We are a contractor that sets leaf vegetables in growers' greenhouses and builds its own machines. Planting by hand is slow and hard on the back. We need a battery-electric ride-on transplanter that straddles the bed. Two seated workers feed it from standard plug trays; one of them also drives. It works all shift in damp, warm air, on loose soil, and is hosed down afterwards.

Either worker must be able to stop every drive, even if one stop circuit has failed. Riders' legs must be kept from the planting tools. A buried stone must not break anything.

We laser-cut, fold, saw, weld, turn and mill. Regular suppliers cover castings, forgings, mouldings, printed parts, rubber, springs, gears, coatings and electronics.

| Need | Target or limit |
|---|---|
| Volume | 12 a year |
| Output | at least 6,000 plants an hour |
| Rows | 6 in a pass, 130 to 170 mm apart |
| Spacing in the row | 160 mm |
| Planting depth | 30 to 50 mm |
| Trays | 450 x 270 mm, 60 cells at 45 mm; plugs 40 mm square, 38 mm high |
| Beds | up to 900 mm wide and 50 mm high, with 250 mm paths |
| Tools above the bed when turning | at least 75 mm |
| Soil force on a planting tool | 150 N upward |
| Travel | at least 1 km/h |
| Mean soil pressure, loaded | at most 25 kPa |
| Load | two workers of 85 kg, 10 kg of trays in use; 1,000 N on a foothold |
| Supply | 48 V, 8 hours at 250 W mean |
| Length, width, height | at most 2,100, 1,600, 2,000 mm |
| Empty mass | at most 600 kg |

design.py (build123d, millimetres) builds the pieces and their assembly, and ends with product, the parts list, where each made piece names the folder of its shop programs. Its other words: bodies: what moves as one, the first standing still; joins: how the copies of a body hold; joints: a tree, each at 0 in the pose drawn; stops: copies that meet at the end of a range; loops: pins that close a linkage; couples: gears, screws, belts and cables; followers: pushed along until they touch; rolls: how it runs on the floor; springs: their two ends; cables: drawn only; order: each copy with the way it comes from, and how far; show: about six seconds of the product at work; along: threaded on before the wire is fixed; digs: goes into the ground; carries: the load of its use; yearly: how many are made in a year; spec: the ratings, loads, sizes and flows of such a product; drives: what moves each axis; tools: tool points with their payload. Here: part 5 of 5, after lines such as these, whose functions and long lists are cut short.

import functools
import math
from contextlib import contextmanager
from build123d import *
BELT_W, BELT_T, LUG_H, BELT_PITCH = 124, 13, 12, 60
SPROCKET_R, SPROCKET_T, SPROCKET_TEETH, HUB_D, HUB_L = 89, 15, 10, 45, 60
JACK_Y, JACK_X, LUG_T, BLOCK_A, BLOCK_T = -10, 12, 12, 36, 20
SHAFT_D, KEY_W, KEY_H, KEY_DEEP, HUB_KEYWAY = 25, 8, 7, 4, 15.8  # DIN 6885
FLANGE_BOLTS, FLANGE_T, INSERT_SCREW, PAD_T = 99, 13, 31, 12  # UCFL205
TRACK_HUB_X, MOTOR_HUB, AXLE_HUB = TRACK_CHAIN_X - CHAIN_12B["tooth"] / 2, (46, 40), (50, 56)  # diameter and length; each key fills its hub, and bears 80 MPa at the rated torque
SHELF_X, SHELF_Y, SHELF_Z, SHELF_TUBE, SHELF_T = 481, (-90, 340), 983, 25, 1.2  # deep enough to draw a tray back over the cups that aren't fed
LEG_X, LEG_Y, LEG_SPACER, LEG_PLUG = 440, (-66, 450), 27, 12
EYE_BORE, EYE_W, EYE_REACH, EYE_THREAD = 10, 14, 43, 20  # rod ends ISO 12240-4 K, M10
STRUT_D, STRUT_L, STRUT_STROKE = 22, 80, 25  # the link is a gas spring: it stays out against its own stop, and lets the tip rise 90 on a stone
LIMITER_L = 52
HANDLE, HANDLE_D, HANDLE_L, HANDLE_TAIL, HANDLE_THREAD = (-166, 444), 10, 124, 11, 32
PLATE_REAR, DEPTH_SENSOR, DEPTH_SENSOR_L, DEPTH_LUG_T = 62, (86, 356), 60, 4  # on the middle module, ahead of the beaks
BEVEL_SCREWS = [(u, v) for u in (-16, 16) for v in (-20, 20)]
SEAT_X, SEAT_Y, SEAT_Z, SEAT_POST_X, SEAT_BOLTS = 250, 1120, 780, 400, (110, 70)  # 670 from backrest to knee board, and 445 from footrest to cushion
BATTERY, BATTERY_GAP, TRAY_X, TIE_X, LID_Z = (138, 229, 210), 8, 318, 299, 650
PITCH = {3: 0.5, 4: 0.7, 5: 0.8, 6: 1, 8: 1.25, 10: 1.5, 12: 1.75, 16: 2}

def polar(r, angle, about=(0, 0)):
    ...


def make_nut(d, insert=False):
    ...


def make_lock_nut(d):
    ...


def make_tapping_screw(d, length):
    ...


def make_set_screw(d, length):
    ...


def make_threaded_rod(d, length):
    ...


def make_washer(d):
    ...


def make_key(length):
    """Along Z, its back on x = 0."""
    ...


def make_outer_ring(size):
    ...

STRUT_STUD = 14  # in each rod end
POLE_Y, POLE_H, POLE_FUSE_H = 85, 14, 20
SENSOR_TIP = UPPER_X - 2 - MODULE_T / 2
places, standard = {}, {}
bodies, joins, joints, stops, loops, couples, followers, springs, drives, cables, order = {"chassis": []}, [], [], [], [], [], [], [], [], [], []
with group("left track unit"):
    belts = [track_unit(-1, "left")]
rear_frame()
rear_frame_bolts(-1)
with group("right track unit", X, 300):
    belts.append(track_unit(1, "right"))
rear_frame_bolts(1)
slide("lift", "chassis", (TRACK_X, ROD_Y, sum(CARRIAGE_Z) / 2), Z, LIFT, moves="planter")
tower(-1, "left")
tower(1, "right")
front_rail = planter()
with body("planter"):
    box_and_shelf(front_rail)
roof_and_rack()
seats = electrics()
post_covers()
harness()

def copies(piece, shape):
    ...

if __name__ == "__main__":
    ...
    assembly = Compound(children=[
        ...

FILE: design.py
        *copies("Key 8x7x45", make_key(45)),  # Key 8x7x45
        *copies("Key 8x7x56", make_key(56)),  # Key 8x7x56

        *copies("Key 8x7x70", make_key(70)),  # Key 8x7x70
        *copies("Lock nut M10", make_lock_nut(10)),  # Lock nut M10
        *copies("Lock nut M12", make_lock_nut(12)),  # Lock nut M12
        *copies("Lock nut M5", make_lock_nut(5)),  # Lock nut M5
        *copies("Lock nut M6", make_lock_nut(6)),  # Lock nut M6
        *copies("Lock nut M8", make_lock_nut(8)),  # Lock nut M8
        *copies("Nut M10", make_nut(10)),  # Nut M10
        *copies("Nut M12", make_nut(12)),  # Nut M12
        *copies("Nut M16", make_nut(16)),  # Nut M16
        *copies("Nut M6", make_nut(6)),  # Nut M6
        *copies("Nut M8", make_nut(8)),  # Nut M8
        *copies("Outer ring 6005", make_outer_ring(6005)),  # Outer ring 6005
        *copies("Outer ring 6203", make_outer_ring(6203)),  # Outer ring 6203
        *copies("Outer ring 6902", make_outer_ring(6902)),  # Outer ring 6902
        *copies("Set screw M6x10", make_set_screw(6, 10)),  # Set screw M6x10
        *copies("Set screw M6x6", make_set_screw(6, 6)),  # Set screw M6x6
        *copies("Tapping screw 4.8x13", make_tapping_screw(4.8, 13)),  # Tapping screw 4.8x13
        *copies("Threaded rod M8x265", make_threaded_rod(8, 265)),  # Threaded rod M8x265
        *copies("Washer M10", make_washer(10)),  # Washer M10
        *copies("Washer M12", make_washer(12)),  # Washer M12
        *copies("Washer M5", make_washer(5)),  # Washer M5
        *copies("Washer M6", make_washer(6)),  # Washer M6
        *copies("Washer M8", make_washer(8)),  # Washer M8
    ])

STEEL, STAINLESS, SHAFT_STEEL, ALUMINIUM = "mild steel S235", "stainless steel 304", "steel C45", "aluminium 6061-T6"
RED, WHITE, GREEN, GREY = "#a8222c paint", "#e2e3dd paint", "#2c5a48 paint", "#c9cac6 paint"
MADE = [
    (STEEL, RED, "Track plate, Track cap, Jack lug, Idler block, Bearing pad, Motor plate, Chain guard, Left chain guard, Guard back, Guard post, Cable duct"),
    (STEEL, "black paint", "Track sprocket, Sprocket hub"),
    (STEEL, WHITE, "Tower foot, Tower top, Tower column, Tower mast, Cover tab, Cover lug, Console back, Console post, Post cover, Left post cover, Lift carriage, Lift gusset, Left lift gusset, "
                   "Clevis lug, Roof front beam, Roof rear beam, Roof link, Roof side, Cross tube, Battery bearer, Frame brace, Footrest arm, Footrest, Seat post, Seat rail, Seat runner, Knee post, Knee rail, "
                   "Battery tray, Battery clamp, Tube sleeve, Roof bush, Cross sleeve"),
    (STEEL, GREY, "Cabinet body, Cabinet floor, Cabinet roof, Cabinet sill, Cabinet lid"),
    (STEEL, GREEN, "Console body, Console side, Console floor, Console roof"),
    (STEEL, "zinc steel", "Hub spacer, Lower crank, Upper crank, Cam lever, Sheath stop"),
    ("structural steel S355", "zinc steel", "Lower crank pin, Upper crank pin"),
    (SHAFT_STEEL, "zinc steel", "Axle sleeve, Sprocket shaft, Planting shaft"),
    ("alloy steel 42CrMo4", "zinc steel", "Lower crankshaft, Upper crankshaft"),
    ("alloy steel 42CrMo4", "blackened steel", "Timing sprocket, Jaw cam"),
    ("hardened shaft steel", "chrome", "Guide rod"),
    (ALUMINIUM, "aluminium", "Track wheel, Lower housing, Upper housing, Mounting plate"),
    ("brass C360", "brass", "Leg spacer"),
    (STAINLESS, "stainless steel", "Rack post, Rack rail, Rack bottom rail, Rack end rail, Rack shelf, Rack foot, Rack sleeve, Rail sleeve, Guard bar, Guard upright, Front rail, Rear rail, Side rail, Side arm, "
                "Lower clamp rail, Upper clamp rail, Shaft hanger, Gearmotor bracket, Front box, Access door, Shelf leg, Leg foot, Shelf front bar, Shelf side bar, "
                "Shelf rear bar, Shelf sheet, Module plate, Module base, Clamp pad, Short spacer, Cam spacer, Crank spacer, Planting arm, Arm hub, Arm spacer, "
                "Lever axle, Wire anchor, Beak tube, Hopper half, Jaw shell, Finger cheek, Fork cheek, Jaw sleeve, Jaw pin, Beak stop, Pull bar, Jaw spring, "
                "Pressed jaw spring, Tensioner sleeve, Feed bearer, Cup rest, Feed floor, Drop chute, Deck post, Feed hoop, Flap deck, Feed spindle, Cup carrier, "
                "Module handle, Handle knob, Clamp shim, Sensor lug, Chain tunnel, Sprocket cap, Apron strut"),
    ("aluminium 5052-H32", "aluminium", "Rear screen, Battery lid, Side apron, Front apron"),
    ("acetal (POM)", "black plastic", "Chain tensioner"),
    ("PP", "black plastic", "Knee board"),
    ("ASA", "#55585a plastic", "Feed cup"),
    ("PA12", "#3a3c3e plastic", "Plain flap, Tailed flap"),
    ("foam", "black rubber", "Lid gasket, Console gasket, Battery spacer"),
    ("rubber EPDM", "black rubber", "Bushing pad"),
    ("FR4", "green plastic", "Controller board"),
]


def thread(d, start, end, male=False, pitch=None):
    return {"male": male, "d": d, "pitch": pitch or PITCH[d], "from": start, "to": end}


def unit(name, finish, grams, material="steel C45", **more):
    return {"bought": name, "finish": finish, "grams": grams, "material": material, **more}


def sprocket_unit(name, grams, bore, hub, length):
    return unit(name, "blackened steel", grams, threads=[thread(6, (0, hub / 2, length - 6), (0, bore / 2, length - 6))])


def device(name, finish, grams):
    return unit(name, finish, grams, "PA6", threads=[thread(22, (0, 0, 0), (0, 0, -12), True, 1)])


TRACK_DRIVE = "worm gearmotor NMRV063 60:1 with brushless motor 48 V 750 W 3000 rpm, 24 V spring brake and encoder"
PLANTING_DRIVE = "worm gearmotor NMRV050 100:1 with brushless motor 48 V 400 W 3000 rpm, 24 V spring brake and encoder"
RAM = "linear actuator 24 V 60 W 1500 N, 200 stroke, self-locking, with limit switches and Hall sensor"
BEVEL, FLANGE_UNIT = "spiral bevel gearbox 3:1, 10 N m, with breather barb", "flange bearing unit UCFL205, sealed"
GAS_SPRING, ROD_END = f"gas spring 10 / {STRUT_D}, 800 N, {STRUT_STROKE} stroke, M10 ends", "rod end ISO 12240-4 K, M10 female, PTFE-lined and sealed"
HINGE_UNIT, LATCH_UNIT = "stainless weld-on butt hinge 50 x 40", "stainless weld-on snap latch 70 x 22"
BOUGHT = {
    "Track belt": unit("rubber track belt 124 x 60 x 62, steel cords", "#2e3031 rubber", 11500, "rubber NR"),
    "Track gearmotor": unit(TRACK_DRIVE, "#8d939a paint", 10000, "aluminium A380"),
    "Track gearmotor output": unit(TRACK_DRIVE, "steel", 1000),
    "Planting gearmotor": unit(PLANTING_DRIVE, "#8d939a paint", 5800, "aluminium A380",
                               threads=[thread(8, (46, *polar(42.5, 45 + 90 * k)), (32, *polar(42.5, 45 + 90 * k))) for k in range(4)]),
    "Planting gearmotor output": unit(PLANTING_DRIVE, "steel", 400),
    "Lift actuator": unit(RAM, "aluminium", 1700, "aluminium 6063-T6"),
    "Lift actuator rod": unit(RAM, "stainless steel", 400, STAINLESS),
    "Bevel box": unit(BEVEL, "#2b2d2f paint", 520, "aluminium A380", threads=[thread(5, (*p, 0), (*p, 12)) for p in BEVEL_SCREWS]),
    "Bevel box input": unit(BEVEL, "steel", 60),
    "Bevel box output": unit(BEVEL, "steel", 90),
    "Flange housing": unit(FLANGE_UNIT, "#2b2d2f paint", 450, "cast iron"),
    "Flange insert": unit(FLANGE_UNIT, "steel", 130, "bearing steel 100Cr6", threads=[thread(6, (0, 17, INSERT_SCREW), (0, SHAFT_D / 2, INSERT_SCREW))]),
    "Track chain": unit("roller chain ISO 606 12B-1, 38 links", "blackened steel", 830),
    "Timing chain": unit("roller chain ISO 606 06B-1, 90 links", "blackened steel", 360),
    "Feed chain": unit("roller chain ISO 606 06B-1, 128 links", "blackened steel", 500),
    "Motor sprocket": sprocket_unit("sprocket 12B 11 teeth, bore 25 with keyway", 500, SHAFT_D, *MOTOR_HUB),
    "Axle sprocket": sprocket_unit("sprocket 12B 17 teeth, long hub, bore 25 with keyway", 1150, SHAFT_D, *AXLE_HUB),
    "Shaft sprocket": sprocket_unit("sprocket 06B 19 teeth, bore 25 with keyway", 240, SHAFT_D, 45, 25),
    "Torque limiter": sprocket_unit("single-position ball-detent torque limiter, set to 25 N m, with sprocket 06B 19 teeth, bore 25 with keyway", 800, SHAFT_D, 45, LIMITER_L),
    "Chain rider": unit("round chain rider 40 x 34 of UHMW-PE, with steel sleeve for M8", "black plastic", 55, "HDPE"),
    "Shear pin": unit("aluminium shear pin 4 x 22, knurled in the middle", "aluminium", 0.8, "aluminium 3003-H14"),
    "Breather grommet": unit("push-in grommet for a 4 mm tube", "black rubber", 0.5, "rubber EPDM"),
    "Wheel seal": unit("double-lip shaft seal DIN 3760 AS 25 x 47 x 7", "black rubber", 14, "rubber NBR"),
    "Jaw bush": unit("dry-running polymer bush 8 x 10 x 5", "grey plastic", 0.2, "PA6"),
    "Gas spring": unit(GAS_SPRING, "zinc steel", 105, threads=[thread(10, (0, 0, 0), (0, 0, -STRUT_STUD), True)]),
    "Gas spring rod": unit(GAS_SPRING, "chrome", 60, threads=[thread(10, (0, 0, 26), (0, 0, 0), True)]),
    "Rod end": unit(ROD_END, "zinc steel", 62, threads=[thread(10, (EYE_REACH, 0, 0), (EYE_REACH - EYE_THREAD, 0, 0))]),
    "Rod end ball": unit(ROD_END, "steel", 14, "bearing steel 100Cr6"),
    "Shoulder screw": unit("ISO 7379 shoulder screw 10 x 25, M8", "zinc steel", 29, "alloy steel 42CrMo4", threads=[thread(8, (0, 0, -25), (0, 0, -38), True)]),
    "Feed sprocket": sprocket_unit("sprocket 06B 19 teeth, bore 12", 140, 12, 26, 19),
    "Ball bushing": unit("flanged linear ball bushing LMK30UU", "steel", 470, "bearing steel 100Cr6"),
    "Stop collar": unit("clamp collar 30 x 45 x 16", "blackened steel", 110),
    "Cam follower": unit("stud cam follower KR16 PP", "steel", 18, "bearing steel 100Cr6", threads=[thread(6, (0, 0, -8), (0, 0, -16), True)]),
    "Lever bush": unit("wrapped PTFE-lined bush 10 x 12 x 8", "bronze", 2, "phosphor bronze"),
    "Cable adjuster": unit("Bowden cable adjuster M8 for a 5 mm sheath, with lock nut", "zinc steel", 10, threads=[thread(8, (0, 0, 0), (0, 0, -12), True)]),
    "Shaft washer": unit("ISO 7094 large washer 6.6 x 22 x 2", "zinc steel", 5, STEEL),
    "Slot washer": unit("ISO 7093 large washer 8.4 x 24 x 2", "zinc steel", 6, STEEL),
    "Flap pin": unit("stainless hinge pin 3 x 20, one end knurled", "stainless steel", 1, STAINLESS),
    "Clinch nut": {"bought": "CLINCH M5"},
    "Board spacer": unit("nylon spacer 3.2 x 6 x 10", "white plastic", 0.3, "PA6"),
    "Rack plug": unit("tube plug 25 x 25", "grey plastic", 3, "LDPE"),
    "Seat rail plug": unit("tube plug 30 x 30", "black plastic", 4, "LDPE"),
    "Roof plug": unit("tube plug 60 x 30", "#e2e3dd plastic", 7, "LDPE"),
    "Hinge fixed leaf": unit(HINGE_UNIT, "stainless steel", 13, STAINLESS),
    "Hinge door leaf": unit(HINGE_UNIT, "stainless steel", 11, STAINLESS),
    "Latch base": unit(LATCH_UNIT, "stainless steel", 12, STAINLESS),
    "Latch lever": unit(LATCH_UNIT, "stainless steel", 22, STAINLESS),
    "Latch keeper": unit("stainless weld-on keeper with spring catch, released only by a screwdriver", "stainless steel", 10, STAINLESS),
    "Plug tray": unit("plug tray, 60 cells at 45", "black plastic", 150, "PS", prop=True),
    "Seat": unit("low-back machine seat with presence switch, steel pan with vinyl cushion", "black plastic", 4200, "PVC",
                 threads=[thread(8, (u * SEAT_BOLTS[0], v * SEAT_BOLTS[1], 0), (u * SEAT_BOLTS[0], v * SEAT_BOLTS[1], 18)) for u in (-1, 1) for v in (-1, 1)]),
    "Battery": unit("sealed lead battery 12 V 55 Ah", "dark grey plastic", 16500, "ABS",
                    threads=[thread(6, (0, s * POLE_Y, BATTERY[2] + POLE_H), (0, s * POLE_Y, BATTERY[2] + POLE_H - 12)) for s in (-1, 1)]),
    "Terminal fuse": unit("battery terminal fuse 80 A 58 V", "red plastic", 30, "PA6"),
    "Terminal block": unit("terminal block, three ways, 300 V 15 A", "black plastic", 25, "PA6"),
    "Cable clamp": unit("cable clamp with rubber inserts, four ways of 4 to 9", "black plastic", 18, "PA6"),
    "Lid spacer": unit("nylon spacer 5.3 x 10 x 2", "white plastic", 0.1, "PA6"),
    **{f"Sealing washer M{d}": unit(f"bonded sealing washer M{d}", "zinc steel", 0.6, STEEL) for d in (5, 8)},
    "Motor driver": unit("brushless motor driver 48 V 25 A, 50 A peak, with enable input and brake output", "black paint", 550, "aluminium 6063-T6"),
    "Converter": unit("DC converter 48 V to 24 V 10 A, with 48 V remote-on input", "aluminium", 300, "aluminium A380"),
    "Fuse holder": unit("four-way fuse holder with 60, 15, 10 and 3 A 58 V fuses", "black plastic", 90, "PA6"),
    "Precharger": unit("precharge module 48 V, 22 ohm, with contactor output", "black plastic", 60, "PA6"),
    "Contactor": unit("contactor 100 A, coil 48 V 6 W with suppressor", "black plastic", 380, "PA6"),
    "Cable entry": unit("cable entry plate with 15 grommets, IP65", "black plastic", 70, "PA6"),
    "Stop button": device("latching emergency stop button with two break contacts, 22 mm, 48 V 3 A", "red plastic", 60),
    "Key switch": device("key switch, 22 mm, 48 V 3 A", "chrome", 60),
    "Battery gauge": device("battery gauge 48 V, 22 mm", "black plastic", 30),
    "Selector switch": device("three-way selector switch with spring return, 22 mm", "black plastic", 45),
    "Setting knob": device("potentiometer 10k with knob, 22 mm", "black plastic", 35),
    "Joystick": device("two-axis Hall joystick 5 V, 22 mm", "black plastic", 90),
    "Isolator": device("battery isolator switch 48 V 100 A", "red plastic", 130),
    "Charging socket": device("charging socket 48 V 10 A, fused, with cap", "black plastic", 40),
    "Cable gland": device("cable gland M22 x 1", "grey plastic", 14),
    "Panel seal": unit("flat seal 22 x 28 x 1.5", "black rubber", 0.3, "rubber EPDM"),
    "Panel nut": unit("panel lock nut M22 x 1", "black plastic", 2, "PA6", threads=[thread(22, (0, 0, 0), (0, 0, 5), pitch=1)]),
    "Index sensor": unit("inductive proximity sensor M12 x 1, 24 V, NPN, 4 mm", "chrome", 40, "brass C360", threads=[thread(12, (0, 0, SENSOR_TIP), (0, 0, -16), True, 1)]),
    "Depth sensor": unit("ultrasonic distance sensor M12 x 1, 24 V, 30 to 600 mm, 0 to 10 V", "chrome", 25, "brass C360",
                         threads=[thread(12, (0, 0, 0), (0, 0, DEPTH_SENSOR_L), True, 1)]),
    "Sensor nut": unit("sensor lock nut M12 x 1", "chrome", 4, "brass C360", threads=[thread(12, (0, 0, 0), (0, 0, 4), pitch=1)]),
}
TAPPED = {"Jack lug": {"threads": [thread(12, (JACK_X, 0, 0), (JACK_X, 0, LUG_T))]}, "Leg foot": {"threads": [thread(12, (0, 0, 0), (0, 0, LEG_PLUG))]},
          "Module handle": {"threads": [thread(HANDLE_D, (0, 0, HANDLE_THREAD), (0, 0, 0), True)]}}
TURN, LOOPS, SPACING = 360, 2, 160  # a plant in each row at every loop
BED = 50
TRACK_TURN = math.degrees(LOOPS * SPACING / (SPROCKET_R + BELT_T / 2))

product = {
    "name": "Electric vegetable transplanting vehicle",
    "yearly": 12,
    "pieces": {**{name: {"folder": name.lower().replace(" ", "_"), "material": material, "finish": finish, **TAPPED.get(name, {})}
                  for material, finish, names in MADE for name in names.split(", ")},
               **BOUGHT, **standard},
    "bodies": bodies, "joins": joins, "joints": joints, "stops": stops, "loops": loops, "couples": couples, "followers": followers,
    "springs": springs, "drives": drives, "cables": cables, "order": order,
    "tools": [{"on": "Shelf sheet-1", "at": [0, sum(SHELF_Y) / 2, SHELF_Z + SHELF_T], "payload_kg": 10}],
    "digs": [f"Jaw shell-{k + 1}" for k in range(len(places["Jaw shell"]))],
    "carries": [*[{"on": [seat], "newtons": 850} for seat in seats], {"on": ["Shelf sheet-1"], "newtons": 100}],
    "rolls": {"along": [0, -1, 0], "wheels": []},
    "show": [{"move": {"lift": 120}, "seconds": 1}, {"move": {"lift": BED}, "seconds": 1},
             {"move": {"planting": LOOPS * TURN, "roll": LOOPS * SPACING, "left track": TRACK_TURN, "right track": TRACK_TURN}, "seconds": 5, "steady": True}],
    "spec": {"grams": 456000,
             "volts": 48, "watts": 250, "run_hours": 8, "size": [None, None, 1782],
             "loads": [{"on": "Jaw shell-1", "newtons": 150, "way": [0, 0, 1]}, {"on": "Pull bar-1", "newtons": 360, "way": [0, 0, 1]},
                       {"on": "Footrest-1", "newtons": 1000, "way": [0, 0, -1]}]},
}
